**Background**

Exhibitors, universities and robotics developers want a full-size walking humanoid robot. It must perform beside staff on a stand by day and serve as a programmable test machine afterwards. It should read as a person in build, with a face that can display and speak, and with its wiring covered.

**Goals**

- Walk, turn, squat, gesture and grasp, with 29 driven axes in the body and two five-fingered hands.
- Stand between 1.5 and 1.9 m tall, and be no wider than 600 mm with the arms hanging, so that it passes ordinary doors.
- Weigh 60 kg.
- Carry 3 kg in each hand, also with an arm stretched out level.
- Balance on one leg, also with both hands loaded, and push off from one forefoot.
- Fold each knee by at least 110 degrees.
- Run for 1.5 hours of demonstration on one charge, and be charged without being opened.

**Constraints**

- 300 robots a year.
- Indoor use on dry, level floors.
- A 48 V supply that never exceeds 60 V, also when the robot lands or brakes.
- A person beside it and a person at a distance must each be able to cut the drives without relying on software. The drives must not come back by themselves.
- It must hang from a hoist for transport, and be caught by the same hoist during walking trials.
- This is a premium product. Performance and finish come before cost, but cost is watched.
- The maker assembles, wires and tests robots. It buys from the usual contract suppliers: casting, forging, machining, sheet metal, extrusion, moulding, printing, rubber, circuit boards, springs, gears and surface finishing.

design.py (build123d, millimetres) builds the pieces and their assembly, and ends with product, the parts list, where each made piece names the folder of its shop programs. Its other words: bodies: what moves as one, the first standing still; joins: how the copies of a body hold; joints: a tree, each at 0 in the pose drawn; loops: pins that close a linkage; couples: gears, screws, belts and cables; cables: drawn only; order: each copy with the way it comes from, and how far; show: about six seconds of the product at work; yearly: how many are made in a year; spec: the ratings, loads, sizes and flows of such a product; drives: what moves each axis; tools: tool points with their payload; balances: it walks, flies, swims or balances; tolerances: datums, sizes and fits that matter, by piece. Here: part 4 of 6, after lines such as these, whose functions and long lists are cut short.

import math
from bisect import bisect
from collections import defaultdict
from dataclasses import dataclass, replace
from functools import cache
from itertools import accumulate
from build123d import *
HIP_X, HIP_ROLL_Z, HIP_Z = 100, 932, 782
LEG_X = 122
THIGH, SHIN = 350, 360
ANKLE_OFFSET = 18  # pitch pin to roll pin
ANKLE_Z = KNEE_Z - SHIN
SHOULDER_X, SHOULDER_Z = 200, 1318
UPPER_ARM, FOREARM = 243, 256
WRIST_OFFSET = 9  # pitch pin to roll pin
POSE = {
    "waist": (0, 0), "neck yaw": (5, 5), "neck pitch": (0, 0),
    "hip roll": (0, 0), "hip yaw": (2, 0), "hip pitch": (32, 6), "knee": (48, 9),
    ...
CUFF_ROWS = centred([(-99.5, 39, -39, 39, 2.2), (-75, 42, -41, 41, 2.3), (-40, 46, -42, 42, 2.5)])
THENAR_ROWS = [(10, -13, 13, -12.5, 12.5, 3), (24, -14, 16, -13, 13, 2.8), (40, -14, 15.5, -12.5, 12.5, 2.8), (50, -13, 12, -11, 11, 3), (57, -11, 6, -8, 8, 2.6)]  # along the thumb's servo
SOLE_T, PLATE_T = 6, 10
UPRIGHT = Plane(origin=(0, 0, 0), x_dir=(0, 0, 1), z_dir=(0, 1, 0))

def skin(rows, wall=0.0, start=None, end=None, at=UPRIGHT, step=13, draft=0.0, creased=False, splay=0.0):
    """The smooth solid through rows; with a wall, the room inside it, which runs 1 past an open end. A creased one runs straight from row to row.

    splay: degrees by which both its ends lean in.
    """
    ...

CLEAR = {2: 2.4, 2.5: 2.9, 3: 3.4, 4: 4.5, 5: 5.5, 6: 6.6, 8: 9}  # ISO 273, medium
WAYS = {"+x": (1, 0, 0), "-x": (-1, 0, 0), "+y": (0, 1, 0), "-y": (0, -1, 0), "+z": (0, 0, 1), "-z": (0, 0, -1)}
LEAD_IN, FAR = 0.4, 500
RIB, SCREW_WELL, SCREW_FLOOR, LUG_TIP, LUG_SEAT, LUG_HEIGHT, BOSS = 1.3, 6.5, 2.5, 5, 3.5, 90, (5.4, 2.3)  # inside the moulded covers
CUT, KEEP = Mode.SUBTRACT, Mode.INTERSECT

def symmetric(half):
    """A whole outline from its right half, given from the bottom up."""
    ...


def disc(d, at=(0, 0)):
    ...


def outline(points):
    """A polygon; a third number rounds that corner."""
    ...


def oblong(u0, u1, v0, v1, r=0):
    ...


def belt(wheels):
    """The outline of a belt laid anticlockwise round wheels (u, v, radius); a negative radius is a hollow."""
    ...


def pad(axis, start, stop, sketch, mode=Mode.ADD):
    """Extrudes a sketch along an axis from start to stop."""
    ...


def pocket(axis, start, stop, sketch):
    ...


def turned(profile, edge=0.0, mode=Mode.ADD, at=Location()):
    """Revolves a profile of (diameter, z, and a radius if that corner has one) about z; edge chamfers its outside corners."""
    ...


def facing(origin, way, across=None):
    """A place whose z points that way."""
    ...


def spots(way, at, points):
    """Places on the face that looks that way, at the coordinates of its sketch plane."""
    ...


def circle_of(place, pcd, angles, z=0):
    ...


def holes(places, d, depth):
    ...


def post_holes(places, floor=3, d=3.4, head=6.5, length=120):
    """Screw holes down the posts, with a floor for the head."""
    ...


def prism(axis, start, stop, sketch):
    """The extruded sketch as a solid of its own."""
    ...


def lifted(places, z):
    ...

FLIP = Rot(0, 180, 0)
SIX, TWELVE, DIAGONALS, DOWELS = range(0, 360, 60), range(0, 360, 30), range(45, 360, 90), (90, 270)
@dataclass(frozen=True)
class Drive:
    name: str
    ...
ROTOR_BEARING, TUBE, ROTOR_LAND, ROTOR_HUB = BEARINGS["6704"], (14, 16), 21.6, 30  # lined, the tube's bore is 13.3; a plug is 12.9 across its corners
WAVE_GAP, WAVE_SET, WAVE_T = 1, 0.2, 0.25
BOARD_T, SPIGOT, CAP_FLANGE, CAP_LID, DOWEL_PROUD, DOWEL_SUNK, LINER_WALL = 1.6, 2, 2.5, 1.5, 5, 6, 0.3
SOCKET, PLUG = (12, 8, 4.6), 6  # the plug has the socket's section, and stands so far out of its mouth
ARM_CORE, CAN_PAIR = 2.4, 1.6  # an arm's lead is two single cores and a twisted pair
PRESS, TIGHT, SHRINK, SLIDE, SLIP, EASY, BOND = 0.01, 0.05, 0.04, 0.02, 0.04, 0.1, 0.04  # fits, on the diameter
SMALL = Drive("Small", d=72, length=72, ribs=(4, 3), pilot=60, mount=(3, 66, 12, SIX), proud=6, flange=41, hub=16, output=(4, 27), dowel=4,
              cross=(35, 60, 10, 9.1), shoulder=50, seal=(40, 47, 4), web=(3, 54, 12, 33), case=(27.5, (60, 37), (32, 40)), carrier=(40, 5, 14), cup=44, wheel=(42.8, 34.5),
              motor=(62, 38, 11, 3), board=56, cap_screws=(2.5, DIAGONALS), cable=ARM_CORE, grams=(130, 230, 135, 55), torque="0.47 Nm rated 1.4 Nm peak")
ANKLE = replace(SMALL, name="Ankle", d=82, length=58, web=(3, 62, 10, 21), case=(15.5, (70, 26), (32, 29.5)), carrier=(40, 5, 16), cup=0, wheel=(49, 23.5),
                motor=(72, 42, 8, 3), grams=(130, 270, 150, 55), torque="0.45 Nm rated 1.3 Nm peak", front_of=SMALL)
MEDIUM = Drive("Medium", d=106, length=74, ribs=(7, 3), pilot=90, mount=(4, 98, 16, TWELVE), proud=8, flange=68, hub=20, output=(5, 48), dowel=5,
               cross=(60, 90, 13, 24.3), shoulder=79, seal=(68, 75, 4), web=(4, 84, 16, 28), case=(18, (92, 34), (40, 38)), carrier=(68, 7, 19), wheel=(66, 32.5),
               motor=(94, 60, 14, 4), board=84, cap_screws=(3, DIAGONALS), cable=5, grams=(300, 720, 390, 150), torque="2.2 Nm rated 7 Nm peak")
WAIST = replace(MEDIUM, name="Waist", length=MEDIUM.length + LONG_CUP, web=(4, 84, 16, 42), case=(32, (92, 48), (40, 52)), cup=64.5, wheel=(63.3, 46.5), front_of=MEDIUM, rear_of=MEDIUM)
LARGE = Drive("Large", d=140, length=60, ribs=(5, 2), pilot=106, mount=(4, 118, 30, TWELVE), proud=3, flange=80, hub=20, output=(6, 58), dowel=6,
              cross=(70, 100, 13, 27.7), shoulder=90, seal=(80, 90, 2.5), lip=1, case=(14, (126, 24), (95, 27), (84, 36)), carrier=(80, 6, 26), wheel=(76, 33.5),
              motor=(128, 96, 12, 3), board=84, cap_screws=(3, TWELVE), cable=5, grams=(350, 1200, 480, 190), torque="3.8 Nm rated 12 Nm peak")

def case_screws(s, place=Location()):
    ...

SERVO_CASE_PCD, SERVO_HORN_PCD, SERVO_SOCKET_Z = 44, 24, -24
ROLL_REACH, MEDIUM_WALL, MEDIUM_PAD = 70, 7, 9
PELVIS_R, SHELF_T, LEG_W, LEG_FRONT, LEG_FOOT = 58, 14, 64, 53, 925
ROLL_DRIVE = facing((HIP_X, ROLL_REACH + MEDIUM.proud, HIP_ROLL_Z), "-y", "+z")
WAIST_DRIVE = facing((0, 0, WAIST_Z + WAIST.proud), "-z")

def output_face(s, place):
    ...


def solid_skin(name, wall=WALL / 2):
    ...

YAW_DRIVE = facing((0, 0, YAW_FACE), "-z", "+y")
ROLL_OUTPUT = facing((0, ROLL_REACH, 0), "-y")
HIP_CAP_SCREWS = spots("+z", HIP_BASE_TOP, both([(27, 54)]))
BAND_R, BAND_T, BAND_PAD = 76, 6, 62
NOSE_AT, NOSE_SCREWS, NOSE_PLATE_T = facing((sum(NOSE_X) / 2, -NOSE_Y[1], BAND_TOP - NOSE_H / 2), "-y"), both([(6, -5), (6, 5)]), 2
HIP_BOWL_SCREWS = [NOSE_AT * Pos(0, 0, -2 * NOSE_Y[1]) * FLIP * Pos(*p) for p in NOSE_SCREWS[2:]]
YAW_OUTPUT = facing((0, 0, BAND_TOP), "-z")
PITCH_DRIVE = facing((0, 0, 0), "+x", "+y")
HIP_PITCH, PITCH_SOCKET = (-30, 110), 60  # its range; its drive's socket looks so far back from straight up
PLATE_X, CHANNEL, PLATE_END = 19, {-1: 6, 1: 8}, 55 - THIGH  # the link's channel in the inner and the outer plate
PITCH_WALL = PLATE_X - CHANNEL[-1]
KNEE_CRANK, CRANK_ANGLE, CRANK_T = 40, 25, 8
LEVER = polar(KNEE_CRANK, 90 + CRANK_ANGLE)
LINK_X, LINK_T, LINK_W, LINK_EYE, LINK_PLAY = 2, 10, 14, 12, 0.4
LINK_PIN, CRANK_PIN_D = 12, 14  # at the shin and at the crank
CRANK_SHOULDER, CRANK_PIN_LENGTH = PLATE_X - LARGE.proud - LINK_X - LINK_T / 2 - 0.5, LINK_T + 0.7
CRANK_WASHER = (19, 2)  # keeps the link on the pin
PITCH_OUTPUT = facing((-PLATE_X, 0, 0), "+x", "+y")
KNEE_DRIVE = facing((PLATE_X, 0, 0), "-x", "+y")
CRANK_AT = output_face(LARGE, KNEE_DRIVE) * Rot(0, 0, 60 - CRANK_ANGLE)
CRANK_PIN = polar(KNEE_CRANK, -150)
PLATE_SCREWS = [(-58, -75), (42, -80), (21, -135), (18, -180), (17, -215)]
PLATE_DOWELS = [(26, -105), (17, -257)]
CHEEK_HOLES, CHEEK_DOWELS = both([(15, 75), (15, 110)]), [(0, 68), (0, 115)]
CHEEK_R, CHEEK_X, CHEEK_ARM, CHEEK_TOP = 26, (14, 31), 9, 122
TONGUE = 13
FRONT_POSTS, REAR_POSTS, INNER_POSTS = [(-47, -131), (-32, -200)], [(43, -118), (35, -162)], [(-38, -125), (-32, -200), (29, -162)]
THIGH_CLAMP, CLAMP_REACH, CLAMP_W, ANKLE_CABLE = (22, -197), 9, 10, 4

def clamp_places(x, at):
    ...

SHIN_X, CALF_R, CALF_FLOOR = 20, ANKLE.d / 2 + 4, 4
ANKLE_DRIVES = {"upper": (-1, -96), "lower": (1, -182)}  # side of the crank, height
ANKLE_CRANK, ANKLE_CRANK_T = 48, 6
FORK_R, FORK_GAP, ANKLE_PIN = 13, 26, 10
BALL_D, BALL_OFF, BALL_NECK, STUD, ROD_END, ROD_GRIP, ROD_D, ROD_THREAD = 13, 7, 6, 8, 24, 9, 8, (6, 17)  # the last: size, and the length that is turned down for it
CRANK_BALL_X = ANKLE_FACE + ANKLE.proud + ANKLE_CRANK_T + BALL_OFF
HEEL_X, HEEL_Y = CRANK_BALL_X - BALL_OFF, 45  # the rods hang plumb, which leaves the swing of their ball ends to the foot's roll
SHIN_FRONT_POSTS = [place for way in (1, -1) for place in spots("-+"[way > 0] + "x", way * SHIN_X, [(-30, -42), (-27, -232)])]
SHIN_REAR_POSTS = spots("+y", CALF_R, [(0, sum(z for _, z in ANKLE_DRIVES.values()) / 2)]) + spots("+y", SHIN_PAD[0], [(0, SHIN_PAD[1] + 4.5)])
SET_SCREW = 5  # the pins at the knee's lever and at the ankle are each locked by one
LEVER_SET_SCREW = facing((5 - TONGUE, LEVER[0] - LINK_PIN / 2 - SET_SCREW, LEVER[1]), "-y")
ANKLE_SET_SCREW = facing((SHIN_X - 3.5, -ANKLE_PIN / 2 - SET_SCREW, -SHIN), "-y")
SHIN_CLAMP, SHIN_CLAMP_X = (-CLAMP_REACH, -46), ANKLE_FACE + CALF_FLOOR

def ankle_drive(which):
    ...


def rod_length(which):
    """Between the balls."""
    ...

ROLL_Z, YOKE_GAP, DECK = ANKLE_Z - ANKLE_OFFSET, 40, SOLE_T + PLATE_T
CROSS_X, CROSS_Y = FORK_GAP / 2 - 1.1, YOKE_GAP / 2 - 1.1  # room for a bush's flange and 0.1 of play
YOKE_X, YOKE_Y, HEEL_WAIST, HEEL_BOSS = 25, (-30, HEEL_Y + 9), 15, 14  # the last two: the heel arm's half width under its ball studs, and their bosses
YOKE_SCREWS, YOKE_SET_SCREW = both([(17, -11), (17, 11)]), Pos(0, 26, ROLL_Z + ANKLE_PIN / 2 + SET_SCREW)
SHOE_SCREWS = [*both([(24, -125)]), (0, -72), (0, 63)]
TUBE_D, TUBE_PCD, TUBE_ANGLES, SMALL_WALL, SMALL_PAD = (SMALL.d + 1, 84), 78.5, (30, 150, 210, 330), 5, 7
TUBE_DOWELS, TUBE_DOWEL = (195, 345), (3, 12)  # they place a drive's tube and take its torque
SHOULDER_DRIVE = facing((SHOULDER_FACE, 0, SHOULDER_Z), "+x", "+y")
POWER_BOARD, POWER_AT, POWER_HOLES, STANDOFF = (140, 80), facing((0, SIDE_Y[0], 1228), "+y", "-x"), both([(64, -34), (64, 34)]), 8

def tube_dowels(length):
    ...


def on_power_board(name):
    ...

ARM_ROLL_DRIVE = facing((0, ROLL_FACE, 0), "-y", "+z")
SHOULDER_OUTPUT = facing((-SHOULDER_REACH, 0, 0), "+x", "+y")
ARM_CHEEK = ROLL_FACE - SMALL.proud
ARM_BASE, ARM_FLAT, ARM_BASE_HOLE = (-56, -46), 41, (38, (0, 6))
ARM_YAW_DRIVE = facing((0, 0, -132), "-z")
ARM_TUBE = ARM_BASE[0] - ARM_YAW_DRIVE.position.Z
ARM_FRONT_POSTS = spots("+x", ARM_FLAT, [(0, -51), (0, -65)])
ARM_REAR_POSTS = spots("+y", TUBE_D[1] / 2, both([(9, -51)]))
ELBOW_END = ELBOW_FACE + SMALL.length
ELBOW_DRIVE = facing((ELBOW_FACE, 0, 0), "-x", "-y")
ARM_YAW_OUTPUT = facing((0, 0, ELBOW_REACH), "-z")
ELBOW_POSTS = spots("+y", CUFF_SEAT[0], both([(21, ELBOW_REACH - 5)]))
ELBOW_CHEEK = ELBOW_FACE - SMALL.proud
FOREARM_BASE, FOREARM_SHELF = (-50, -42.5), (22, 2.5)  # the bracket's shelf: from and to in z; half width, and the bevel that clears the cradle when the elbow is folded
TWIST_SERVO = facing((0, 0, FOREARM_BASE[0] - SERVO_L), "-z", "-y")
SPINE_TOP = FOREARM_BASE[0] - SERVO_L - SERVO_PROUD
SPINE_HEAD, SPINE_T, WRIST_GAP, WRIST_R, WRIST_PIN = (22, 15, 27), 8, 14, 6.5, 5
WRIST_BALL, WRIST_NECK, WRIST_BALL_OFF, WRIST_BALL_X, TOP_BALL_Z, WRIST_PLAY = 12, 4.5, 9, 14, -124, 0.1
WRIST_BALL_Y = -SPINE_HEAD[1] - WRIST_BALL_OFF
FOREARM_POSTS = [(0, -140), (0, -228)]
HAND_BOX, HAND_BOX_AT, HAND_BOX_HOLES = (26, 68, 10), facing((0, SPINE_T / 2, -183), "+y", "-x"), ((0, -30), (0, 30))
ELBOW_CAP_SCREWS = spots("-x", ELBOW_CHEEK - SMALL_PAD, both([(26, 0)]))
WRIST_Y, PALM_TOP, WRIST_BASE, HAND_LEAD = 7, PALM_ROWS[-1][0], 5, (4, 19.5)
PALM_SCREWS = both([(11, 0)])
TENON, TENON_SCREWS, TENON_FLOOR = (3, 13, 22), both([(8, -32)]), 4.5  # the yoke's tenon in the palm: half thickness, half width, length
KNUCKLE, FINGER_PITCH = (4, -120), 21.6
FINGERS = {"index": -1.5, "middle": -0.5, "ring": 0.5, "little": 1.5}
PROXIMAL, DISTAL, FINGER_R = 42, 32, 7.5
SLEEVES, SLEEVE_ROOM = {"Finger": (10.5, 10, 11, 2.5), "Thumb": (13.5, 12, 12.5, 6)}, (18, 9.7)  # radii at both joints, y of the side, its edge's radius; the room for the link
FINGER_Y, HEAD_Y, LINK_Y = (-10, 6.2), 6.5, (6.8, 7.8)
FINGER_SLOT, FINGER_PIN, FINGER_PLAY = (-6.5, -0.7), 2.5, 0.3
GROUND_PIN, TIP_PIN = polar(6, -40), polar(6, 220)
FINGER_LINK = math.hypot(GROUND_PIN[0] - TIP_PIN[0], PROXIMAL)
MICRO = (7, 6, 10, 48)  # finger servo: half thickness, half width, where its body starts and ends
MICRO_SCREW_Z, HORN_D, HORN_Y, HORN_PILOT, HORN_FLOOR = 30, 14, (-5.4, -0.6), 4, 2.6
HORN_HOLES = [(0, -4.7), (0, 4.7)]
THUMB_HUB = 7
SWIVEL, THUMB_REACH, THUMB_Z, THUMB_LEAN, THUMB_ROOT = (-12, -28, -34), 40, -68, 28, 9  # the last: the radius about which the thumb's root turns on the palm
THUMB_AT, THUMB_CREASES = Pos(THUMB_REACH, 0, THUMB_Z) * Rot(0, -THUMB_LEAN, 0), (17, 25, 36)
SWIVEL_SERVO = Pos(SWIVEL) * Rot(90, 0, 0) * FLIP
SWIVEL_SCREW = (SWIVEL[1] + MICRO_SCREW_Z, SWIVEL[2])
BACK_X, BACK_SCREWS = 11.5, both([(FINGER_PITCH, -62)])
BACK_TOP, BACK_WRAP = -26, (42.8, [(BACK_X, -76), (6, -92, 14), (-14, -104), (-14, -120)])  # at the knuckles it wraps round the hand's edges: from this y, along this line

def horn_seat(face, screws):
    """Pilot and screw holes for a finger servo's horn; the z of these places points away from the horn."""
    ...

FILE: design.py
@cache
def make_finger_link():
    with BuildPart() as link:
        pad("z", 0, LINK_Y[1] - LINK_Y[0], belt([(0, 0, 2.6), (FINGER_LINK, 0, 2.6)]))
        holes(spots("-z", 0, [(0, 0), (FINGER_LINK, 0)]), FINGER_PIN + 0.2, 1)
    return link.part


@cache
def make_link_stud():
    with BuildPart() as stud:
        turned([(0, -8), (FINGER_PIN, -8), (FINGER_PIN, 0), (4.6, 0), (4.6, 0.5), (FINGER_PIN, 1.5), (0, 1.5)])
    return stud.part


def finger_places():
    return {name: Pos(KNUCKLE[0], k * FINGER_PITCH, KNUCKLE[1]) for name, k in FINGERS.items()}


def finger_pockets(x0, x1):
    _, wide, _, end = MICRO
    pocket("x", x0, x1, Sketch([oblong(k * FINGER_PITCH - wide - 0.2, k * FINGER_PITCH + wide + 0.2, KNUCKLE[1], KNUCKLE[1] + end + 0.2) for k in FINGERS.values()]))


def back_room(grow=0.0):
    """The part of the hand that its orange back takes."""
    y, edge = BACK_WRAP
    wrap = outline([*((x - grow, z + grow, *r) for x, z, *r in edge), (40, edge[-1][1]), (40, edge[0][1])])
    return prism("y", -FAR, FAR, oblong(BACK_X, 40, -FAR, BACK_TOP + grow)).fuse(*(prism("y", way * (y - grow), way * FAR, wrap) for way in (1, -1)))


@cache
def make_palm():
    thick, wide, _, end = MICRO
    x, y, z = SWIVEL
    floor = KNUCKLE[0] - thick
    screws = [p * facing((-thick, 0, MICRO_SCREW_Z), "-x") for p in finger_places().values()]
    with BuildPart() as palm:
        add(solid_skin("palm", 0))
        add(back_room(0.2), mode=CUT)
        finger_pockets(floor, FAR)
        pocket("x", 0, FAR, outline(symmetric([(37, KNUCKLE[1] + end), (30, -42, 3)])) - Sketch([disc(7, p) for p in BACK_SCREWS]))  # room for the leads
        pocket("x", -FAR, x + thick, oblong(y - 9, y + end + 0.3, z - HEAD_Y - 0.2, z + HEAD_Y + 0.2))
        pocket("z", z - 14, z + HEAD_Y + 0.2, disc(18, (x, y)) + outline([(x + 9, y), (x + 9, -FAR), (-FAR, -FAR), (-FAR, y + 9), (x, y + 9)]))
        r, half = THUMB_ROOT - 0.2, THENAR_ROWS[1][4] + 0.5  # the hollow in which the thumb's root turns
        pocket("z", THUMB_Z + 6, 0, outline([(x + half, y - r), (x + half, -FAR), (-FAR, -FAR), (-FAR, y + half), (x - r, y + half), (x - r, y - r, r)]))
        holes(spots("+z", PALM_TOP, [HAND_LEAD]), 7, 30)  # the leads' way down
        pocket("x", -FAR, HAND_LEAD[0], oblong(y + end - 1, y + end + 6, z - 3, z + 3, 2))
        holes(spots("+z", PALM_TOP, PALM_SCREWS), 2.3, 9.5)
        post_holes(screws, floor=3, d=CLEAR[2], head=4.4)
        post_holes(spots("+x", x + thick, [SWIVEL_SCREW]), floor=-TENON[0] - x - thick - EASY, d=CLEAR[2], head=4.4)
        pocket("z", PALM_TOP - TENON[2] - 0.5, PALM_TOP, oblong(-TENON[0] - EASY, TENON[0], -TENON[1] - EASY, TENON[1] + EASY))
        post_holes(spots("+x", TENON[0], TENON_SCREWS), TENON_FLOOR)
        holes(spots("+x", BACK_X, BACK_SCREWS), 1.7, 8)
    return palm.part


@cache
def make_hand_back():
    with BuildPart() as back:
        add(solid_skin("palm", 0))
        add(back_room(), mode=KEEP)
        finger_pockets(-FAR, KNUCKLE[0] + MICRO[0] + 0.2)
        post_holes(spots("+x", BACK_X, BACK_SCREWS), floor=3, d=2.6, head=4.8)
    return back.part


@cache
def make_thumb_base():
    """The ball of the thumb, about the swivel axis: it grows out of the palm and leans toward +x."""
    thick, wide, start, end = MICRO
    hub, thenar = SWIVEL[2] + HORN_Y[0], Plane(THUMB_AT * UPRIGHT.location)
    with BuildPart() as base:
        add(skin(THENAR_ROWS, at=thenar, step=5))
        for z in THUMB_CREASES:
            add((THUMB_AT * prism("z", z - 0.8, z + 0.8, oblong(-6, 30, -30, 30))).cut(skin(THENAR_ROWS, 1.2, at=thenar, step=5)).solids(), mode=CUT)
        pocket("y", -FAR, FAR, oblong(-FAR, THUMB_ROOT + 0.3, -FAR, 0))
        pad("z", hub - THUMB_HUB, hub, belt([(0, 0, 8), (2 * THUMB_ROOT, 0, 8)]))
        add(THUMB_AT * prism("z", 0, end + 0.2, oblong(-thick - 0.1, thick, -wide - 0.2, wide + 0.2, 1.2)), mode=CUT)
        add(THUMB_AT * prism("y", SLEEVE_ROOM[1] - 0.3, FAR, disc(2 * SLEEVES["Thumb"][0] + 0.6)), mode=CUT)
        horn_seat(facing((0, 0, hub), "-z"), spots("-z", hub, [p[::-1] for p in HORN_HOLES]))
        holes([THUMB_AT * Pos(0, 0, end + 10)], 4, 10)
        post_holes([THUMB_AT * facing((thick, 0, MICRO_SCREW_Z), "+x")], floor=3, d=CLEAR[2], head=4.4)
    return base.part


# ---------------------------------------------------------------- Putting it together
# Everything is laid out for the left side and mirrored for the right.

LEFT, RIGHT = 1, -1
TRUNK = ("pelvis", "torso", "neck", "head")
PLACES, BODIES, FRAMES = defaultdict(list), defaultdict(list, pelvis=[]), {}
JOINS, JOINTS, LOOPS, COUPLES, DRIVES, CABLES, TOOLS, GROUPS = ([] for _ in range(8))
FASTENERS = {"Cap screw": "ISO4762 M", "Sunk screw": "ISO10642 M", "Button screw": "ISO7380 M", "Tapping screw": "TAPPING ", "Dowel": "ISO2338 ",
             "Set screw": "ISO4026 M", "Grooved pin": "grooved pin ISO 8740 "}
DROP = THIGH * (1 - math.cos(math.radians(POSE["hip pitch"][1]))) + SHIN * (1 - math.cos(math.radians(POSE["ankle pitch"][1])))


def rounded_off(vector):
    return [round(v, 4) + 0 for v in vector]


def heading(place):
    return Plane(place).z_dir


class Bench:
    """A sub-assembly of one side, built step by step."""

    def __init__(self, name, side=0):
        self.side, self.steps = side, []
        self.name = self.sided(name)

    def sided(self, name):
        return name if name in TRUNK or not self.side else f"{'left' if self.side == LEFT else 'right'} {name}"

    def aside(self, name):
        return Bench(name, self.side)

    def frame(self, link):
        return FRAMES[self.sided(link)]

    def pose(self, name):
        return POSE.get(name, (0, 0))[self.side == RIGHT]

    def point(self, link, at):
        x, y, z = (self.frame(link) * Pos(at)).position
        return rounded_off((-x if self.side == RIGHT else x, y, z))

    def way(self, link, way):
        way = WAYS[way] if isinstance(way, str) else heading(way) if isinstance(way, Location) else way
        return rounded_off(Vector(self.point(link, Vector(way) * 100)) / 100 - Vector(self.point(link, (0, 0, 0))) / 100)

    def axis(self, link, way):
        return [v * (self.side or 1) for v in self.way(link, way)]

    def copy(self, piece, link, place=Location(), hand="x"):
        """hand: "x" or "y", the piece's own plane of symmetry, or "own" where each side has its piece."""
        place = self.frame(link) * place
        if self.side == RIGHT:
            p = Plane(place)
            place = Plane((-p.origin.X, p.origin.Y, p.origin.Z), (p.x_dir.X, -p.x_dir.Y, -p.x_dir.Z), (-p.z_dir.X, p.z_dir.Y, p.z_dir.Z)).location
            place = place * Rot(0, 0, 180 * (hand == "y"))
        piece += f" {'left' if self.side == LEFT else 'right'}" * (hand == "own")
        PLACES[piece].append(place)
        BODIES[self.sided(link)].append(name := f"{piece}-{len(PLACES[piece])}")
        return name

    def step(self, names, link, way=None, travel=120, path=None):
        self.steps.append({"put": list(names)})
        if path:
            self.steps[-1]["path"] = [[v * far for v in self.way(link, w)] for w, far in path]
        elif way is not None:
            self.steps[-1].update({"from": self.way(link, way), "travel": travel})

    def put(self, piece, link, place=Location(), way=None, travel=120, hand="x", path=None, **joined):
        """Adds one piece; joined names what it is pressed, glued or soldered to."""
        name = self.copy(piece, link, place, hand)
        self.step([name], link, way, travel, path)
        for how, others in joined.items():
            JOINS.extend([name, other, how] for other in ([others] if isinstance(others, str) else others))
        return name

    def screws(self, kind, size, length, link, places, path=None):
        piece = f"{kind} {'M' * FASTENERS[kind].endswith('M')}{size}x{length}"
        names = [self.copy(piece, link, place) for place in places]
        self.step(names, link, places[0], length + 8, path)
        return names

    def pin(self, d, length, link, place, into, kind="Dowel"):
        """A pin pressed in until its end lies at the place."""
        return self.put(f"{kind} {d}x{length}", link, place * Pos(0, 0, -length), place, length + 10, press=into)

    def fit(self, group, link, way=None, travel=200, path=None):
        GROUPS.append({"group": group.name, "steps": group.steps})
        self.step(["@" + group.name], link, way, travel, path)

    def joint(self, name, on, moves, at, axis, limits=None, kind="hinge", angle=None, origin=(0, 0, 0), after=None):
        """origin: where the joint lies in the coordinates of the link that it moves. after: where other joints must stand for its whole range. Angles count from standing straight."""
        angle = self.pose(name) if angle is None else angle
        axis = WAYS[axis] if isinstance(axis, str) else axis
        FRAMES[self.sided(moves)] = self.frame(on) * Pos(at) * Location((0, 0, 0), tuple(axis), angle) * Pos(-Vector(origin))
        JOINTS.append({"name": self.sided(name) if name != "waist" else name, "type": kind, "on": self.sided(on), "moves": self.sided(moves), "at": self.point(on, at),
                       "axis": self.way(on, axis) if kind == "slide" else self.axis(on, axis), **({"range": [round(v - angle, 2) for v in limits]} if limits else {})})
        if after:
            JOINTS[-1]["after"] = {self.sided(other): stands - self.pose(other) for other, stands in after.items()}

    def loop(self, a, b, at, axis=None):
        LOOPS.append({"between": [self.sided(a), self.sided(b)], "at": self.point(b, at), **({"axis": self.axis(b, axis)} if axis else {"type": "ball", "axis": self.way(b, "+z")})})

    def driven(self, joint, by, rated, peak, speed, partner=None):
        DRIVES.append({"joint": self.sided(joint), "by": by, "rated": rated, "peak": peak, "speed": speed, "brake": False, **({"with": self.sided(partner)} if partner else {})})

    def cable(self, d, *through, colour="black"):
        """through: a link's name, then the places on it. A place is a point, a point with its direction, or a Location whose z points along the cable."""
        stops = []
        for item in through:
            if isinstance(item, str):
                link = item
                continue
            at, way = (item.position, item) if isinstance(item, Location) else item if len(item) == 2 else (item, None)
            stops.append([self.sided(link), Vector(self.point(link, at)), None if way is None else Vector(self.way(link, way))])
        for before, stop, after in zip(stops, stops[1:], stops[2:]):
            if stop[2] is None:
                a, b = stop[1] - before[1], after[1] - stop[1]
                stop[2] = a * (b.length / a.length) + b * (a.length / b.length)
        CABLES.append({"d": d, "finish": f"{colour} rubber", "through": [[link, rounded_off(at), rounded_off(way.normalized())] for link, at, way in stops]})

    def pair(self, d, *through, red=None):
        """A red and a black wire side by side; red is the side on which that one starts."""
        self.cable(d, *through)
        middle = CABLES.pop()["through"]
        for way, colour in ((1, "red"), (-1, "black")):
            before, stops = Vector(middle[0][2]), []
            aside = Plane(origin=(0, 0, 0), x_dir=WAYS.get(red), z_dir=before).x_dir * (way * (d / 2 + 0.05))
            for link, at, along in middle:
                now = Vector(along)
                aside, before = aside - (before + now) * (aside.dot(now) / (1 + before.dot(now))), now
                stops.append([link, rounded_off(Vector(at) + aside), along])
            CABLES.append({"d": d, "finish": f"{colour} rubber", "through": stops})

    def loom(self, across, *through):
        """An arm's lead: two cores with the CAN pair between them. across: for each link that is named, the way in which the three lie side by side."""
        self.cable(0, *through)
        middle, ways, asides = CABLES.pop()["through"], iter(across), []
        for item in through:
            if isinstance(item, str):
                aside = Vector(self.way(item, next(ways))) * ((ARM_CORE + CAN_PAIR) / 2 + 0.1)
            else:
                asides.append(aside)
        for k, d in ((-1, ARM_CORE), (0, CAN_PAIR), (1, ARM_CORE)):
            CABLES.append({"d": d, "finish": "black rubber", "through": [[link, rounded_off(Vector(at) + aside * k), along] for (link, at, along), aside in zip(middle, asides)]})


@dataclass(frozen=True)
class Gearing:
    name: str
    size: Drive
    kind: str
    ratio: int
    rated: float
    peak: float
    speed: int


ARM_GEAR = Gearing("Arm", SMALL, "size 17 long-cup strain wave", 100, 31, 70, 230)
# The crank turns at 390 deg/s, the motor at 6500 rpm. Standing on one forefoot takes 88 of the 107 Nm that the two give together
ANKLE_GEAR = Gearing("Ankle", ANKLE, "size 20 flat strain wave", 100, 28, 57, 415)
WAIST_GEAR = Gearing("Waist", WAIST, "size 25 long-cup strain wave", 100, 87, 204, 270)
HIP_GEAR = Gearing("Hip", MEDIUM, "cycloidal", 39, 75, 160, 570)  # standing on one leg takes 69 Nm of hip roll, 75 with both hands loaded
THIGH_GEAR = Gearing("Thigh", LARGE, "two-stage planetary", 20, 70, 220, 690)
GEARINGS = (ARM_GEAR, ANKLE_GEAR, WAIST_GEAR, HIP_GEAR, THIGH_GEAR)
LINERS = {"Arm": (SMALL, SPIGOT, 0), "Waist": (WAIST, SHELF_T + 1, 11), "Thigh": (LARGE, PITCH_WALL + 1, 0)}  # the drives that a cable runs through


# Drives that are clocked on their bolt circle, so that the socket looks toward its cable
WAIST_STATOR, YAW_STATOR, SHOULDER_STATOR = WAIST_DRIVE * Rot(0, 0, -90), YAW_DRIVE * Rot(0, 0, 180), SHOULDER_DRIVE * Rot(0, 0, 60)
PITCH_STATOR = PITCH_DRIVE * Rot(0, 0, -PITCH_SOCKET)
ANKLE_STATORS = {"upper": ankle_drive("upper") * Rot(0, 0, 180), "lower": ankle_drive("lower")}


def power_socket(name):
    return POWER_AT * Pos(0, 0, STANDOFF) * on_power_board(name)


def upright_socket(place):
    """Stands on the board whose underside is at the place."""
    return place * Pos(0, SOCKET[2] / 2, BOARD_T + SOCKET[1]) * Rot(90, 0, 0)


def bearing(bench, name, inner_link, outer_link, inner_place, outer_place, way, shaft):
    """Pressed on its shaft by the inner ring; returns the outer one."""
    inner, outer = bench.copy(f"Bearing {name} inner", inner_link, inner_place), bench.copy(f"Bearing {name} outer", outer_link, outer_place)
    bench.step([inner, outer], outer_link, way, 80)
    JOINS.append([inner, shaft, "press"])
    return outer


def rim_socket(s, place):
    """The mouth of the socket that looks outward; z points out of it."""
    return place * facing((0, s.board / 2, -s.board_back - SOCKET[2] / 2), "+y")


def core_socket(s, place):
    """The mouth of the socket that looks at the cable bore."""
    return place * facing((0, -s.core_socket, -s.board_back - SOCKET[2] / 2), "+y")


def motor_leads(s, link, place):
    """Three phases and the thermistor, from the end windings through the shield to the board; flat where they pass behind the rotor."""
    winding, terminal = Vector(-s.motor[1] / 2 - 2.5, 0, -s.stack_back - s.motor[3]), Vector(-s.bridges, 0, -s.board_front)
    along = lambda at, way: place * Plane(at, z_dir=way).location
    if -winding.X < s.board / 2:
        winding += Vector(2, 0, 1)
        return 2.5, link, along(winding, terminal - winding), along(terminal, terminal - winding)
    z = -(s.shield_front + s.stack_back) / 2
    return 2, link, along((winding.X + 1, 0, z), (1, 0, 0)), along((terminal.X - 8.5, 0, z), (1, 0, 0)), along(terminal, (0.1, 0, -1))


def joint_drive(bench, gear, joint, fixed, place, moving, face, axis_name=None, rating=None, partner=None):
    """Builds a drive aside. place: its front in the fixed link; face: its output's face in the moving link. Its round seats are glued with retaining compound."""
    s, b = gear.size, bench.aside(f"{joint} drive")
    out, back, spinner = face * Pos(0, 0, -s.proud), place * FLIP, f"{joint} rotor"
    middle, ring = (place * Pos(0, 0, -s.collar)).position, Pos(0, 0, -s.ring_back)
    b.joint(spinner, fixed, spinner, middle, heading(place), origin=middle)
    housing = b.put(f"{s.name} housing", fixed, place)
    nose = (s.front_of or s).name
    b.put(f"{nose} outer shim", fixed, place, place if s.web else back)
    b.put(f"{nose} seal", fixed, place, place, 30, press=housing)
    races = b.copy(f"{nose} output bearing outer", fixed, place), b.copy(f"{nose} output bearing inner", moving, out)
    b.step(races, fixed, place if s.web else back)
    b.put(f"{nose} inner shim", moving, out, out, 30)
    shaft = b.put(f"{s.name} output shaft", moving, out, out, press=races[1])
    case, carrier, sun = (b.copy(f"{gear.name} reducer {part}", link, at) for part, link, at in (("case", fixed, place), ("output", moving, out), ("input", spinner, place)))
    b.step([case, carrier, sun], fixed, back)
    if s.web:
        b.screws("Cap screw", s.web[0], s.web[2], fixed, case_screws(s, place))
    tail = s.rear_of or s
    motor = place * Pos(0, 0, tail.length - s.length)
    stator = b.put(f"{tail.name} stator", fixed, motor, back, glue=housing)
    r = b.aside(f"{joint} spindle")
    spindle = r.put(f"{tail.name} rotor shaft", spinner, motor, glue=sun)
    rotor = r.put(f"{tail.name} rotor", spinner, motor, back, press=spindle)
    front, rear = place * Pos(0, 0, -s.collar), place * Pos(0, 0, -s.rear_bearing - ROTOR_BEARING[3])
    if s.web:
        JOINS.append([bearing(r, "6704", spinner, fixed, front, front, place, spindle), case, "glue"])
    bearing(r, "6704", spinner, fixed, rear, rear, back, spindle)
    b.fit(r, fixed, back, 120)
    e, leads = b.aside(f"{joint} shield"), place * Rot(0, 0, 180 * (b.side == RIGHT))
    shield = e.put(f"{tail.name} end shield", fixed, motor)
    e.put("Wave washer", fixed, rear * Pos(0, 0, -WAVE_GAP), place, 20)
    e.put(f"{s.board_size} lead bush", fixed, leads * Pos(-s.lead_circle / 2, 0, -s.shield_front), back, 20, glue=shield)
    b.fit(e, fixed, back, 40)
    b.put("Rotor magnet ring", spinner, place * ring, back, 30, glue=spindle)
    b.put("Output magnet ring", moving, out * ring, back, 30, glue=shaft)
    deck = back * Pos(0, 0, s.board_front)
    board = b.put(f"{s.board_size} driver board", fixed, deck, back, 30)
    for y in (s.board / 2, -s.core_socket):
        b.put("Drive socket", fixed, deck * Pos(0, y, BOARD_T), back, 20, solder=board)
    b.screws("Cap screw", 2, 6, fixed, circle_of(deck, s.board_circle, (0, 180), BOARD_T))
    b.cable(*motor_leads(s, fixed, leads))
    c = b.aside(f"{joint} cap")
    c.put(f"{s.board_size} gap pad", fixed, deck * Pos(0, 0, BOARD_T), place, 20, glue=c.put(f"{tail.name} cap", fixed, motor))
    b.fit(c, fixed, back, 30)
    b.screws("Cap screw", s.cap_screws[0], 10, fixed, circle_of(back, s.cap_circle, s.cap_screws[1], s.shield_back + CAP_FLANGE))
    b.pin(s.dowel, s.dowel_length, moving, circle_of(face, s.output[1], DOWELS, DOWEL_PROUD)[0], shaft)
    if gear.name in LINERS:
        b.put(f"{gear.name} liner", moving, out, out, 120, glue=shaft)
    JOINS.extend([[races[0], housing, "press"], [case, housing, "glue"]])
    driver = next(j for j in JOINTS if j["name"] == b.sided(joint))
    sense = Vector(driver["axis"]).dot(Vector(JOINTS[-1]["axis"])) * (1 if driver["moves"] == b.sided(moving) else -1)
    COUPLES.append({"follows": b.sided(spinner), "drive": b.sided(joint), "ratio": round(sense) * gear.ratio * (1 if "planetary" in gear.kind else -1), "between": [sun, carrier], "unit": True})
    b.driven(axis_name or joint, [stator, rotor], *(rating or (gear.rated, gear.peak)), gear.speed, partner)
    return b


def mount_screws(bench, s, link, place, t):
    bench.screws("Sunk screw", s.mount[0], s.mount[2], link, circle_of(place, s.mount[1], s.mount[3], t))


def output_screws(bench, s, link, face, t, kind, path=None):
    length = 5 * ((t + s.proud + s.carrier[1] + s.carrier_thread) // 5)
    bench.screws(kind, s.output[0], int(length), link, circle_of(face, s.output[1], SIX, t), path)


def arm_bracket_screws(bench, link, face, kind, bracket):
    """Fixes a bracket to an arm drive, and lines the bore that the cable leaves by."""
    output_screws(bench, SMALL, link, face, SMALL_PAD, kind)
    bench.put("Bracket bush", link, face, face, 20, glue=bracket)


def drive_holder(bench, name, link, place, length):
    """A drive's tube with its two dowels."""
    tube = bench.put(name, link, place)
    for hole in tube_dowels(length):
        bench.pin(*TUBE_DOWEL, link, place * hole * Pos(0, 0, TUBE_DOWEL[1] / 2), tube)
    return tube


def unit(bench, name, link, place, points, wall, kind="Cap screw"):
    """A boxed unit, screwed on from the far side of the wall that carries it."""
    bench.put(name, link, place, place, 60)
    bench.screws(kind, 3, next(n for n in (8, 10, 12, 16, 20, 25) if n >= wall + 4), link, [place * Pos(*p, -wall) * FLIP for p in points])


def cover_screws(bench, link, places, floor=SCREW_FLOOR):
    for way in sorted({tuple(rounded_off(heading(p))) for p in places}):
        bench.screws("Button screw", 3, 8, link, lifted([p for p in places if tuple(rounded_off(heading(p))) == way], floor), [(way, 55)])


def servo(bench, joint, fixed, place, moving, horn, way, speed):
    parts = [bench.copy("Servo case", fixed, place), bench.copy("Servo horn", moving, horn)]
    bench.step(parts, fixed, way)
    bench.driven(joint, parts, 7, 18, speed)


def aimed(start, end, across):
    """A place at start whose z points at end, and whose y is as near across as it can be."""
    z = (Vector(end) - Vector(start)).normalized()
    return Plane(start, x_dir=Vector(across).cross(z), z_dir=z).location


def solved(short, low, high):
    """The angle between low and high at which short(angle) stops being true."""
    for _ in range(40):
        angle = (low + high) / 2
        low, high = (angle, high) if short(angle) else (low, angle)
    return angle


def seen_from(bench, link, other, at):
    """A point of the other link, in this link's coordinates."""
    return (bench.frame(link).inverse() * bench.frame(other) * Pos(at)).position


def build_foot(leg):
    b = leg.aside("foot")
    plate = b.put("Foot plate", "foot")
    b.put("Shoe", "foot", way="+z")
    b.screws("Tapping screw", 2.9, 19, "foot", spots("-z", SOLE_T, SHOE_SCREWS))
    a = b.aside("ankle yoke")
    yoke = a.put("Ankle yoke", "foot")
    c = a.aside("ankle cross")
    cross = c.put("Ankle cross", "cross")
    for way in (1, -1):
        for place in (facing((way * CROSS_X, 0, 0), "-+"[way > 0] + "x"), facing((0, way * CROSS_Y, -ANKLE_OFFSET), "-+"[way > 0] + "y")):
            c.put("Ankle bush", "cross", place, place, 20, press=cross)
    a.fit(c, "foot", "+z", 80)
    a.pin(ANKLE_PIN, 80, "foot", facing((0, YOKE_Y[0], ROLL_Z), "-y"), yoke)
    a.screws("Set screw", 3, SET_SCREW, "foot", [YOKE_SET_SCREW])
    b.fit(a, "foot", "+z", 80)
    b.screws("Sunk screw", 5, 20, "foot", spots("-z", SOLE_T, YOKE_SCREWS))
    b.put("Sole", "foot", way="-z", travel=20, glue=plate)
    return b


def heel_ball(which):
    return Vector(ANKLE_DRIVES[which][0] * (HEEL_X + BALL_OFF), HEEL_Y, ANKLE_Z)


def crank_angle(shin, which):
    (way, z), heel = ANKLE_DRIVES[which], seen_from(shin, "shin", "foot", heel_ball(which))
    top = lambda angle: (Pos(way * CRANK_BALL_X, 0, z) * Rot(-angle, 0, 0) * Pos(0, ANKLE_CRANK, 0)).position
    return solved(lambda angle: (top(angle) - heel).length > rod_length(which), -85, 85)


def build_rod(shin, which):
    """An ankle rod with its ball ends, between a crank and the heel."""
    way, z = ANKLE_DRIVES[which]
    crank, rod, out = f"{which} crank", f"{which} rod", "-+"[way > 0] + "x"
    top, heel = Vector(way * CRANK_BALL_X, ANKLE_CRANK, z), heel_ball(which)
    low = seen_from(shin, crank, "foot", heel)
    b = shin.aside(f"{which} rod")
    b.joint(rod, crank, rod, top, WAYS[out], kind="ball", origin=top)
    b.loop(rod, "foot", heel)
    length = round(rod_length(which) - 2 * (ROD_END - ROD_GRIP))
    b.put(f"{which.title()} ankle rod", rod, aimed(top, low, WAYS[out]) * Pos(0, 0, (rod_length(which) - length) / 2))
    for link, ball, end in ((crank, top, aimed(top, low, WAYS[out])), ("foot", heel, aimed(low, top, WAYS[out]))):
        b.put("Rod lock nut", rod, end * Pos(0, 0, ROD_END), end * FLIP, 25)
        b.step([b.copy("Rod end", rod, end), b.copy("Rod end ball", link, facing(ball, out))], rod, end * FLIP, 25)
    shin.fit(b, "shin", out, 40)


def build_shin(leg):
    b = leg.aside("shin")
    frame = b.put("Shin frame", "shin", hand="own")
    # Both drives work both axes, together for pitch and opposed for roll; each axis names one of them and has the torque of the two
    for which, axis, other, rating in (("upper", "ankle pitch", "ankle roll", (52, 107)), ("lower", "ankle roll", "ankle pitch", (41, 83))):
        place, crank = ankle_drive(which), f"{which} crank"
        face = output_face(ANKLE, place)
        # The crank swings 63 degrees one way and 78 the other at most; its rod sets the angle, so it lists no range
        b.joint(crank, "shin", crank, face.position, "-x", angle=crank_angle(b, which), origin=face.position)
        b.fit(joint_drive(b, ANKLE_GEAR, crank, "shin", ANKLE_STATORS[which], crank, face, axis, rating, other), "shin", place * FLIP, 100)
        mount_screws(b, ANKLE, "shin", place, CALF_FLOOR)
        b.put("Ankle crank", crank, face, face, 30, hand="y")
        output_screws(b, ANKLE, crank, face, ANKLE_CRANK_T, "Sunk screw")
    shaft = b.put("Knee shaft", "shin", facing((0, 0, 0), "+x"), "+x", 60, press=frame)
    races = [bearing(b, "3202", "shin", "thigh", race, Pos(0, 0, -THIGH) * race, race, shaft) for race in spots("+x", CHEEK_X[0], [(0, 0)]) + spots("-x", -CHEEK_X[0], [(0, 0)])]
    b.fit(build_foot(b), "shin", "-z")
    b.pin(ANKLE_PIN, 2 * SHIN_X, "shin", facing((SHIN_X, 0, -SHIN), "+x"), frame)
    b.screws("Set screw", 3, SET_SCREW, "shin", [ANKLE_SET_SCREW], [("-y", 8.5), ("+x", 30)])  # the foot still swings free, and is tipped down for the key
    return b, frame, races


def build_thigh_plate(leg, way, name):
    """With the dowels of its cheek."""
    b = leg.aside(f"{name} thigh")
    plate = b.put(f"{name.title()} thigh plate", "thigh", hand="own")
    for place in spots("-+"[way > 0] + "x", way * (PLATE_X + 6), [(y, z - THIGH) for y, z in CHEEK_DOWELS]):
        b.pin(5, 16, "thigh", place, plate)
    return b, plate


def build_knee_link(thigh):
    """It goes onto the crank in plain sight, before the thigh is closed."""
    b = thigh.aside("knee link")
    link = b.put("Knee link", "knee link", Pos(LINK_X, 0, 0))
    for piece, z in (("Lever bush", 0), ("Crank bush", THIGH)):
        b.put(piece, "knee link", facing((LINK_X + LINK_T / 2, 0, z), "+x"), "+x", 20, press=link)
    thigh.fit(b, "thigh", "-x", 40)
    end = CRANK_AT * Pos(*CRANK_PIN, CRANK_SHOULDER + CRANK_PIN_LENGTH)
    thigh.put("Crank washer", "knee crank", end, end, 20)
    thigh.screws("Sunk screw", 3, 8, "knee crank", [end * Pos(0, 0, CRANK_WASHER[1])])

def build_leg(robot, side):
    b = Bench("leg", side)
    b.steps = robot.steps
    b.joint("hip roll", "pelvis", "hip base", (HIP_X, 0, HIP_ROLL_Z), "-y", (-20, 40))
    b.joint("hip yaw", "hip base", "hip", (0, 0, HIP_Z - HIP_ROLL_Z), "+z", (-75, 75))
    b.joint("hip pitch", "hip", "thigh", (LEG_X - HIP_X, 0, 0), "-x", HIP_PITCH)
    b.joint("knee", "thigh", "shin", (0, 0, -THIGH), "+x", (0, 130))
    b.joint("ankle pitch", "shin", "cross", (0, 0, -SHIN), "-x", (-45, 50))
    b.joint("ankle roll", "cross", "foot", (0, 0, -ANKLE_OFFSET), "+y", (-25, 25), origin=(0, 0, ROLL_Z))
    # The crank and the link only swing through the knee's 130 degrees; the loop sets their angles, so they list no range
    b.joint("knee crank", "thigh", "knee crank", (0, 0, 0), "+x", angle=b.pose("knee"))
    b.joint("knee link", "shin", "knee link", (0, *LEVER), "+x", angle=-b.pose("knee"))
    b.loop("knee link", "knee crank", (0, *LEVER), "+x")

    b.fit(joint_drive(b, HIP_GEAR, "hip roll", "pelvis", ROLL_DRIVE, "hip base", ROLL_OUTPUT), "pelvis", "+y", 100)
    mount_screws(b, MEDIUM, "pelvis", ROLL_DRIVE, MEDIUM_WALL)
    b.put("Hip base", "hip base", way="-y", travel=150)
    output_screws(b, MEDIUM, "hip base", ROLL_OUTPUT, MEDIUM_PAD, "Cap screw")
    b.fit(joint_drive(b, HIP_GEAR, "hip yaw", "hip base", YAW_STATOR, "hip", YAW_OUTPUT), "hip base", path=[("+z", 24), ("-y", 200)])
    mount_screws(b, MEDIUM, "hip base", YAW_DRIVE, MEDIUM_WALL)
    b.put("Hip cap", "hip base", way="-y", travel=150, hand="own")
    b.screws("Button screw", 3, 8, "hip base", lifted(HIP_CAP_SCREWS, SCREW_FLOOR))
    band = b.aside("hip band")
    band.put("Hip band", "hip", hand="y")
    band.put("Hip bowl", "hip", way="+z", travel=40, hand="own")
    cover_screws(band, "hip", HIP_BOWL_SCREWS)
    b.fit(band, "hip", "-z", 40)
    output_screws(b, MEDIUM, "hip", YAW_OUTPUT, MEDIUM_PAD, "Cap screw")
    b.put("Hip nose plate", "hip", NOSE_AT, NOSE_AT, 20)
    b.screws("Button screw", 3, 8, "hip", [NOSE_AT * Pos(*p, NOSE_PLATE_T) for p in NOSE_SCREWS])
    b.fit(joint_drive(b, THIGH_GEAR, "hip pitch", "hip", PITCH_STATOR, "thigh", PITCH_OUTPUT), "hip", path=[("-x", 34), ("-y", 250)])
    mount_screws(b, LARGE, "hip", PITCH_DRIVE, BAND_T)

    inner, plate = build_thigh_plate(b, -1, "inner")
    for place in spots("+x", 8, PLATE_DOWELS):
        inner.pin(5, 16, "thigh", place, plate)
    b.fit(inner, "thigh", "+x", 100)
    output_screws(b, LARGE, "thigh", PITCH_OUTPUT, PITCH_WALL, "Sunk screw")
    outer, _ = build_thigh_plate(b, 1, "outer")
    # The peak torque holds from 25 to 105 degrees; toward the ends the driver lowers it to 130 Nm. So the link pulls 7.7 kN at most, 12.2 kN on the output bearing with its overhang
    outer.fit(joint_drive(outer, THIGH_GEAR, "knee crank", "thigh", KNEE_DRIVE, "knee crank", CRANK_AT, "knee"), "thigh", "+x", 60)
    mount_screws(outer, LARGE, "thigh", KNEE_DRIVE, BAND_T)
    outer.put("Knee crank", "knee crank", CRANK_AT, CRANK_AT, 40, hand="own")
    output_screws(outer, LARGE, "knee crank", CRANK_AT, CRANK_T, "Sunk screw")
    build_knee_link(outer)
    b.fit(outer, "thigh", "+x", 100)
    b.screws("Cap screw", 6, 25, "thigh", spots("+x", PLATE_X - 6.5, PLATE_SCREWS))
    shin, frame, races = build_shin(b)
    b.fit(shin, "thigh", "-z", 150)
    b.pin(LINK_PIN, 2 * TONGUE, "shin", facing((TONGUE, *LEVER), "+x"), frame)
    b.screws("Set screw", 3, SET_SCREW, "shin", [LEVER_SET_SCREW])
    for way, race in zip((1, -1), races):
        turn = Pos(0, 0, -THIGH) * Rot(0, 0, 90 - 90 * way)
        b.put("Knee cheek", "thigh", turn, "-+"[way > 0] + "x", 40, "y", glue=race)
        b.screws("Sunk screw", 6, 20, "thigh", [turn * p for p in spots("+x", PLATE_X + CHEEK_ARM, CHEEK_HOLES)])
    for link, x, at in (("thigh", PLATE_X, THIGH_CLAMP), ("shin", SHIN_CLAMP_X, SHIN_CLAMP)):
        for clamp in clamp_places(x, at):
            b.put("Cable clamp", link, clamp, clamp, 30, hand="y")
            b.screws("Button screw", 3, 8, link, [clamp * Pos(0, 0, 3)])
    for piece, way, places in (("Shin front cover", "-y", SHIN_FRONT_POSTS), ("Shin back cover", "+y", SHIN_REAR_POSTS)):
        b.put(piece, "shin", way=way, hand="own")
        cover_screws(b, "shin", places)
    for which in ANKLE_DRIVES:
        build_rod(b, which)
    b.put("Thigh inner cover", "thigh", hand="own", path=[("-x", 42), ("-z", 24), ("-y", 250)])
    cover_screws(b, "thigh", spots("-x", -PLATE_X, INNER_POSTS))
    for piece, way, points in (("Thigh front cover", "-y", FRONT_POSTS), ("Thigh back cover", "+y", REAR_POSTS)):
        b.put(piece, "thigh", way=way, travel=180, hand="own")
        cover_screws(b, "thigh", spots("+x", PLATE_X, points))
    b.put("Hip disc", "thigh", facing((PLATE_X + LARGE.length, 0, 0), "+x"), "+x", 20, glue=f"Large cap-{len(PLACES['Large cap'])}")
    return b


def tip_angle(knuckle):
    """How far the link curls a fingertip when the knuckle stands at that angle."""
    ground = (Rot(0, -knuckle, 0) * Pos(GROUND_PIN[0], 0, GROUND_PIN[1])).position
    pin = lambda angle: (Pos(0, 0, -PROXIMAL) * Rot(0, angle, 0) * Pos(TIP_PIN[0], 0, TIP_PIN[1])).position
    return solved(lambda angle: (pin(angle) - ground).length > FINGER_LINK, -40, 110)


def build_finger(hand, name, on, place, angle, limits):
    """Both hands take the same finger, so on the right its link lies on the other side."""
    b, k = hand.aside(f"{name} finger"), hand.side
    first, tip, link = f"{name} proximal", f"{name} tip", f"{name} link"
    lug, rear = ("-y", "+y")[::k]
    ground, pin = Vector(GROUND_PIN[0], k * LINK_Y[0], GROUND_PIN[1]), Vector(TIP_PIN[0], k * LINK_Y[0], TIP_PIN[1])
    b.joint(name, on, first, place.position, "+y", limits, angle=angle, after={"thumb swivel": 0} if name == "index" else None)
    FRAMES[b.sided(first)] *= Rot(*place.orientation)
    b.joint(tip, first, tip, (0, 0, -PROXIMAL), "+y", angle=tip_angle(angle))
    b.joint(link, on, link, (place * Pos(ground)).position, "+y", angle=0)
    b.loop(link, tip, pin, "+y")
    bones = b.aside(f"{name} bones")
    proximal = bones.put("Finger proximal", first, hand="y")
    distal = bones.put("Finger distal", tip, way="-z", travel=30, hand="y")
    bones.pin(FINGER_PIN, 16, tip, facing((0, k * (FINGER_Y[1] - 0.1), 0), rear), distal, "Grooved pin")
    case, horn = b.copy("Finger servo case", on, place, "y"), b.copy("Finger servo horn", first, hand="y")
    b.step([case, horn], on)
    b.driven(name, [case, horn], 0.6, 1.2, 120)
    b.fit(bones, on, lug, 30)
    b.screws("Cap screw", 2, 6, first, spots(lug, k * (HORN_Y[0] - HORN_FLOOR), HORN_HOLES))
    along = seen_from(b, link, tip, pin).normalized()
    b.put("Finger link", link, Plane((0, 0, 0), x_dir=along, z_dir=WAYS[rear]).location, rear, 10, hand="y")
    for body, at, into in ((on, (place * Pos(ground)).position, case), (tip, pin, distal)):
        b.put("Link stud", body, facing(at + Vector(0, k * 1.15, 0), rear), rear, 12, press=into)
    kind = "Thumb" if name == "thumb" else "Finger"
    b.put(f"{kind} sleeve", first, way=rear, travel=30, hand="y", glue=proximal)
    b.put(f"{kind} tip", tip, way="-z", travel=30, hand="y", glue=distal)
    return b


def build_hand(arm):
    b = arm.aside("hand")
    thick, (x, y, z) = MICRO[0], SWIVEL
    b.joint("thumb swivel", "hand", "thumb base", (x, y, 0), "-z", (0, 80))
    FRAMES[b.sided("thumb base")] *= Rot(0, 0, -90)
    b.put("Palm", "hand", hand="own")
    yoke = b.put("Wrist yoke", "hand", way="+z", travel=30)
    b.screws("Tapping screw", 2.9, 13, "hand", spots("+z", PALM_TOP + WRIST_BASE, PALM_SCREWS))
    b.screws("Cap screw", 3, 10, "hand", spots("+x", TENON[0] + TENON_FLOOR, TENON_SCREWS))
    b.put("Wrist cross", "wrist cross", way="+z", travel=40)
    b.pin(WRIST_PIN, 30, "hand", facing((0, -SPINE_HEAD[1], 0), "-y"), yoke)
    for name, place in finger_places().items():
        b.fit(build_finger(b, name, "hand", place, b.pose("finger"), (0, 80)), "hand", "+x", 90)
    b.screws("Cap screw", 2, 8, "hand", [p * facing((-thick - 3, 0, MICRO_SCREW_Z), "-x") for p in finger_places().values()])
    t = b.aside("thumb")
    t.put("Thumb base", "thumb base", hand="y")
    t.fit(build_finger(t, "thumb", "thumb base", THUMB_AT, b.pose("thumb"), (-5, 35)), "thumb base", THUMB_AT * FLIP, 70)
    t.screws("Cap screw", 2, 8, "thumb base", [THUMB_AT * facing((thick + 3, 0, MICRO_SCREW_Z), "+x")])
    swivel = [t.copy("Finger servo case", "hand", SWIVEL_SERVO), t.copy("Finger servo horn", "thumb base", Pos(0, 0, z) * Rot(0, 0, 90) * Rot(90, 0, 0) * FLIP)]
    t.step(swivel, "hand", "+z", 40)
    t.driven("thumb swivel", swivel, 0.6, 1.2, 120)
    t.screws("Cap screw", 2, 6, "thumb base", spots("-z", z + HORN_Y[0] - HORN_FLOOR, [p[::-1] for p in HORN_HOLES]))
    b.fit(t, "hand", "-x", 80)
    b.screws("Cap screw", 2, 8, "hand", spots("+x", -TENON[0] - EASY, [SWIVEL_SCREW]), [("+x", 30)])
    b.put("Hand back", "hand", way="+x", travel=40, hand="own")
    b.screws("Tapping screw", 2.2, 9.5, "hand", spots("+x", BACK_X + 3, BACK_SCREWS))
    TOOLS.append({"on": f"Palm {b.sided('x')[:-2]}-1", "at": b.point("hand", (-32, 0, -100)), "payload_kg": 3})
    return b


def build_forearm(arm):
    b = arm.aside("forearm")
    b.put("Forearm bracket", "elbow", hand="y")
    servo(b, "forearm twist", "elbow", TWIST_SERVO, "forearm", TWIST_SERVO, "-z", 230)
    b.screws("Sunk screw", 3, 12, "elbow", circle_of(Pos(), SERVO_CASE_PCD, DIAGONALS, FOREARM_BASE[1]))
    b.put("Forearm cuff", "elbow", way="-z", hand="y")
    b.screws("Sunk screw", 3, 8, "elbow", circle_of(TWIST_SERVO, SERVO_CASE_PCD, DIAGONALS, TWIST_SERVO.position.Z - CUFF_ROWS[0][0]))
    spine = b.put("Forearm spine", "forearm", way="-z", travel=30)
    b.screws("Cap screw", 3, 35, "forearm", circle_of(facing((0, 0, SPINE_TOP - SPINE_HEAD[2]), "-z"), SERVO_HORN_PCD, DIAGONALS))
    unit(b, "Hand controller", "forearm", HAND_BOX_AT, HAND_BOX_HOLES, SPINE_T)
    b.fit(build_hand(b), "forearm", "-z", 80)
    b.pin(WRIST_PIN, 24, "forearm", facing((WRIST_GAP / 2 + 5, 0, -FOREARM), "+x"), spine)
    for way, which, axis, other, rating in ((1, "outer", "wrist pitch", "wrist roll", (7, 15)), (-1, "inner", "wrist roll", "wrist pitch", (3.9, 8.5))):
        case, rod = f"{which} ram", f"{which} ram rod"
        top, ball = Vector(way * WRIST_BALL_X, WRIST_BALL_Y, TOP_BALL_Z), Vector(way * WRIST_BALL_X, WRIST_BALL_Y, 0)
        low = seen_from(b, "forearm", "hand", ball)
        b.joint(case, "forearm", case, top, "-y", kind="ball", origin=top)
        b.joint(rod, case, rod, top, (low - top).normalized(), (-24, 24), "slide", origin=top)
        b.loop(rod, "hand", ball)
        parts = [b.copy("Wrist ram case", case, aimed(top, low, (0, 1, 0))), b.copy("Wrist ram rod", rod, aimed(low, top, (0, 1, 0))),
                 b.copy("Wrist ram ball", "forearm", facing(top, "-y")), b.copy("Wrist ram ball", "hand", facing(ball, "-y"))]
        b.step(parts, "forearm", "-y", 60)
        # Both rams work both axes, together for pitch and opposed for roll; each axis names one of them
        b.driven(axis, parts[:2], *rating, 230, other)
    front = b.aside("forearm front")
    front.put("Forearm inset", "forearm", way="-y", travel=40, glue=front.put("Forearm front cover", "forearm"))
    b.fit(front, "forearm", "-y", 80)
    b.put("Forearm back cover", "forearm", way="+y", travel=80)
    b.screws("Tapping screw", 2.9, 19, "forearm", spots("+y", SPINE_T / 2 + SCREW_FLOOR, FOREARM_POSTS))
    return b


def arm_joints(side):
    b = Bench("arm", side)
    b.joint("shoulder pitch", "torso", "shoulder", (SHOULDER_X, 0, SHOULDER_Z), "-x", (-170, 170))
    # Hanging, the arm meets the chest 3 degrees inward; it comes in by the whole 10 only when it is raised forward
    b.joint("shoulder roll", "shoulder", "upper arm", (0, 0, 0), "-y", (-10, 150), after={"shoulder pitch": 90})
    b.joint("arm yaw", "upper arm", "lower arm", (0, 0, -UPPER_ARM), "+z", (-160, 160))
    b.joint("elbow", "lower arm", "elbow", (0, 0, 0), "-x", (0, 125))
    b.joint("forearm twist", "elbow", "forearm", (0, 0, SPINE_TOP), "+z", (-170, 170), origin=(0, 0, SPINE_TOP))
    b.joint("wrist pitch", "forearm", "wrist cross", (0, 0, -FOREARM), "-x", (-40, 40))
    b.joint("wrist roll", "wrist cross", "hand", (0, 0, -WRIST_OFFSET), "+y", (-40, 40))
    return b


def build_arm(robot, side):
    b = Bench("shoulder", side)
    b.steps = robot.steps
    arm_bracket_screws(b, "shoulder", SHOULDER_OUTPUT, "Cap screw", b.put("Shoulder cradle", "shoulder", way="+x", hand="own"))
    roll_face = facing((0, ARM_CHEEK, 0), "-y")
    b.fit(joint_drive(b, ARM_GEAR, "shoulder roll", "shoulder", ARM_ROLL_DRIVE, "upper arm", roll_face), "shoulder", "+y", 150)
    mount_screws(b, SMALL, "shoulder", ARM_ROLL_DRIVE, SMALL_WALL)
    a = b.aside("arm")
    drive_holder(a, "Arm tube", "upper arm", ARM_YAW_DRIVE, ARM_TUBE)
    a.fit(joint_drive(a, ARM_GEAR, "arm yaw", "upper arm", ARM_YAW_DRIVE, "lower arm", ARM_YAW_OUTPUT), "upper arm", "+z", 120)
    mount_screws(a, SMALL, "upper arm", ARM_YAW_DRIVE, SMALL_WALL)
    bracket = a.put("Arm bracket", "upper arm", way="+z", travel=30)
    a.screws("Cap screw", 3, 20, "upper arm", circle_of(Pos(), TUBE_PCD, TUBE_ANGLES, ARM_BASE[1]))
    e = a.aside("elbow cradle")
    cradle = e.put("Elbow cradle", "lower arm", hand="y")
    e.put("Elbow cuff", "lower arm", Pos(0, 0, UPPER_ARM), path=[("+y", 1.5), ("+z", 120)])
    cover_screws(e, "lower arm", ELBOW_POSTS)
    a.fit(e, "lower arm", "-z", 40)
    arm_bracket_screws(a, "lower arm", ARM_YAW_OUTPUT, "Cap screw", cradle)
    elbow_face = facing((ELBOW_CHEEK, 0, 0), "-x", "+y")
    a.fit(joint_drive(a, ARM_GEAR, "elbow", "lower arm", ELBOW_DRIVE, "elbow", elbow_face), "lower arm", "+x", 120)
    mount_screws(a, SMALL, "lower arm", ELBOW_DRIVE, SMALL_WALL)
    a.put("Elbow disc", "lower arm", facing((ELBOW_END, 0, 0), "+x"), "+x", 30, snap=cradle)
    a.fit(build_forearm(a), "elbow", "-x", 120)
    arm_bracket_screws(a, "elbow", elbow_face, "Sunk screw", f"Forearm bracket-{len(PLACES['Forearm bracket'])}")
    a.put("Elbow cap", "elbow", way="-x", travel=30, hand="y")
    cover_screws(a, "elbow", ELBOW_CAP_SCREWS, 3)
    b.fit(a, "upper arm", "-y", 250)
    arm_bracket_screws(b, "upper arm", roll_face, "Sunk screw", bracket)
    for piece, way, places, hand in (("Arm front cover", "-y", ARM_FRONT_POSTS, "own"), ("Arm back cover", "+y", ARM_REAR_POSTS, "x")):
        b.put(piece, "upper arm", way=way, travel=180, hand=hand)
        cover_screws(b, "upper arm", places)
    return b
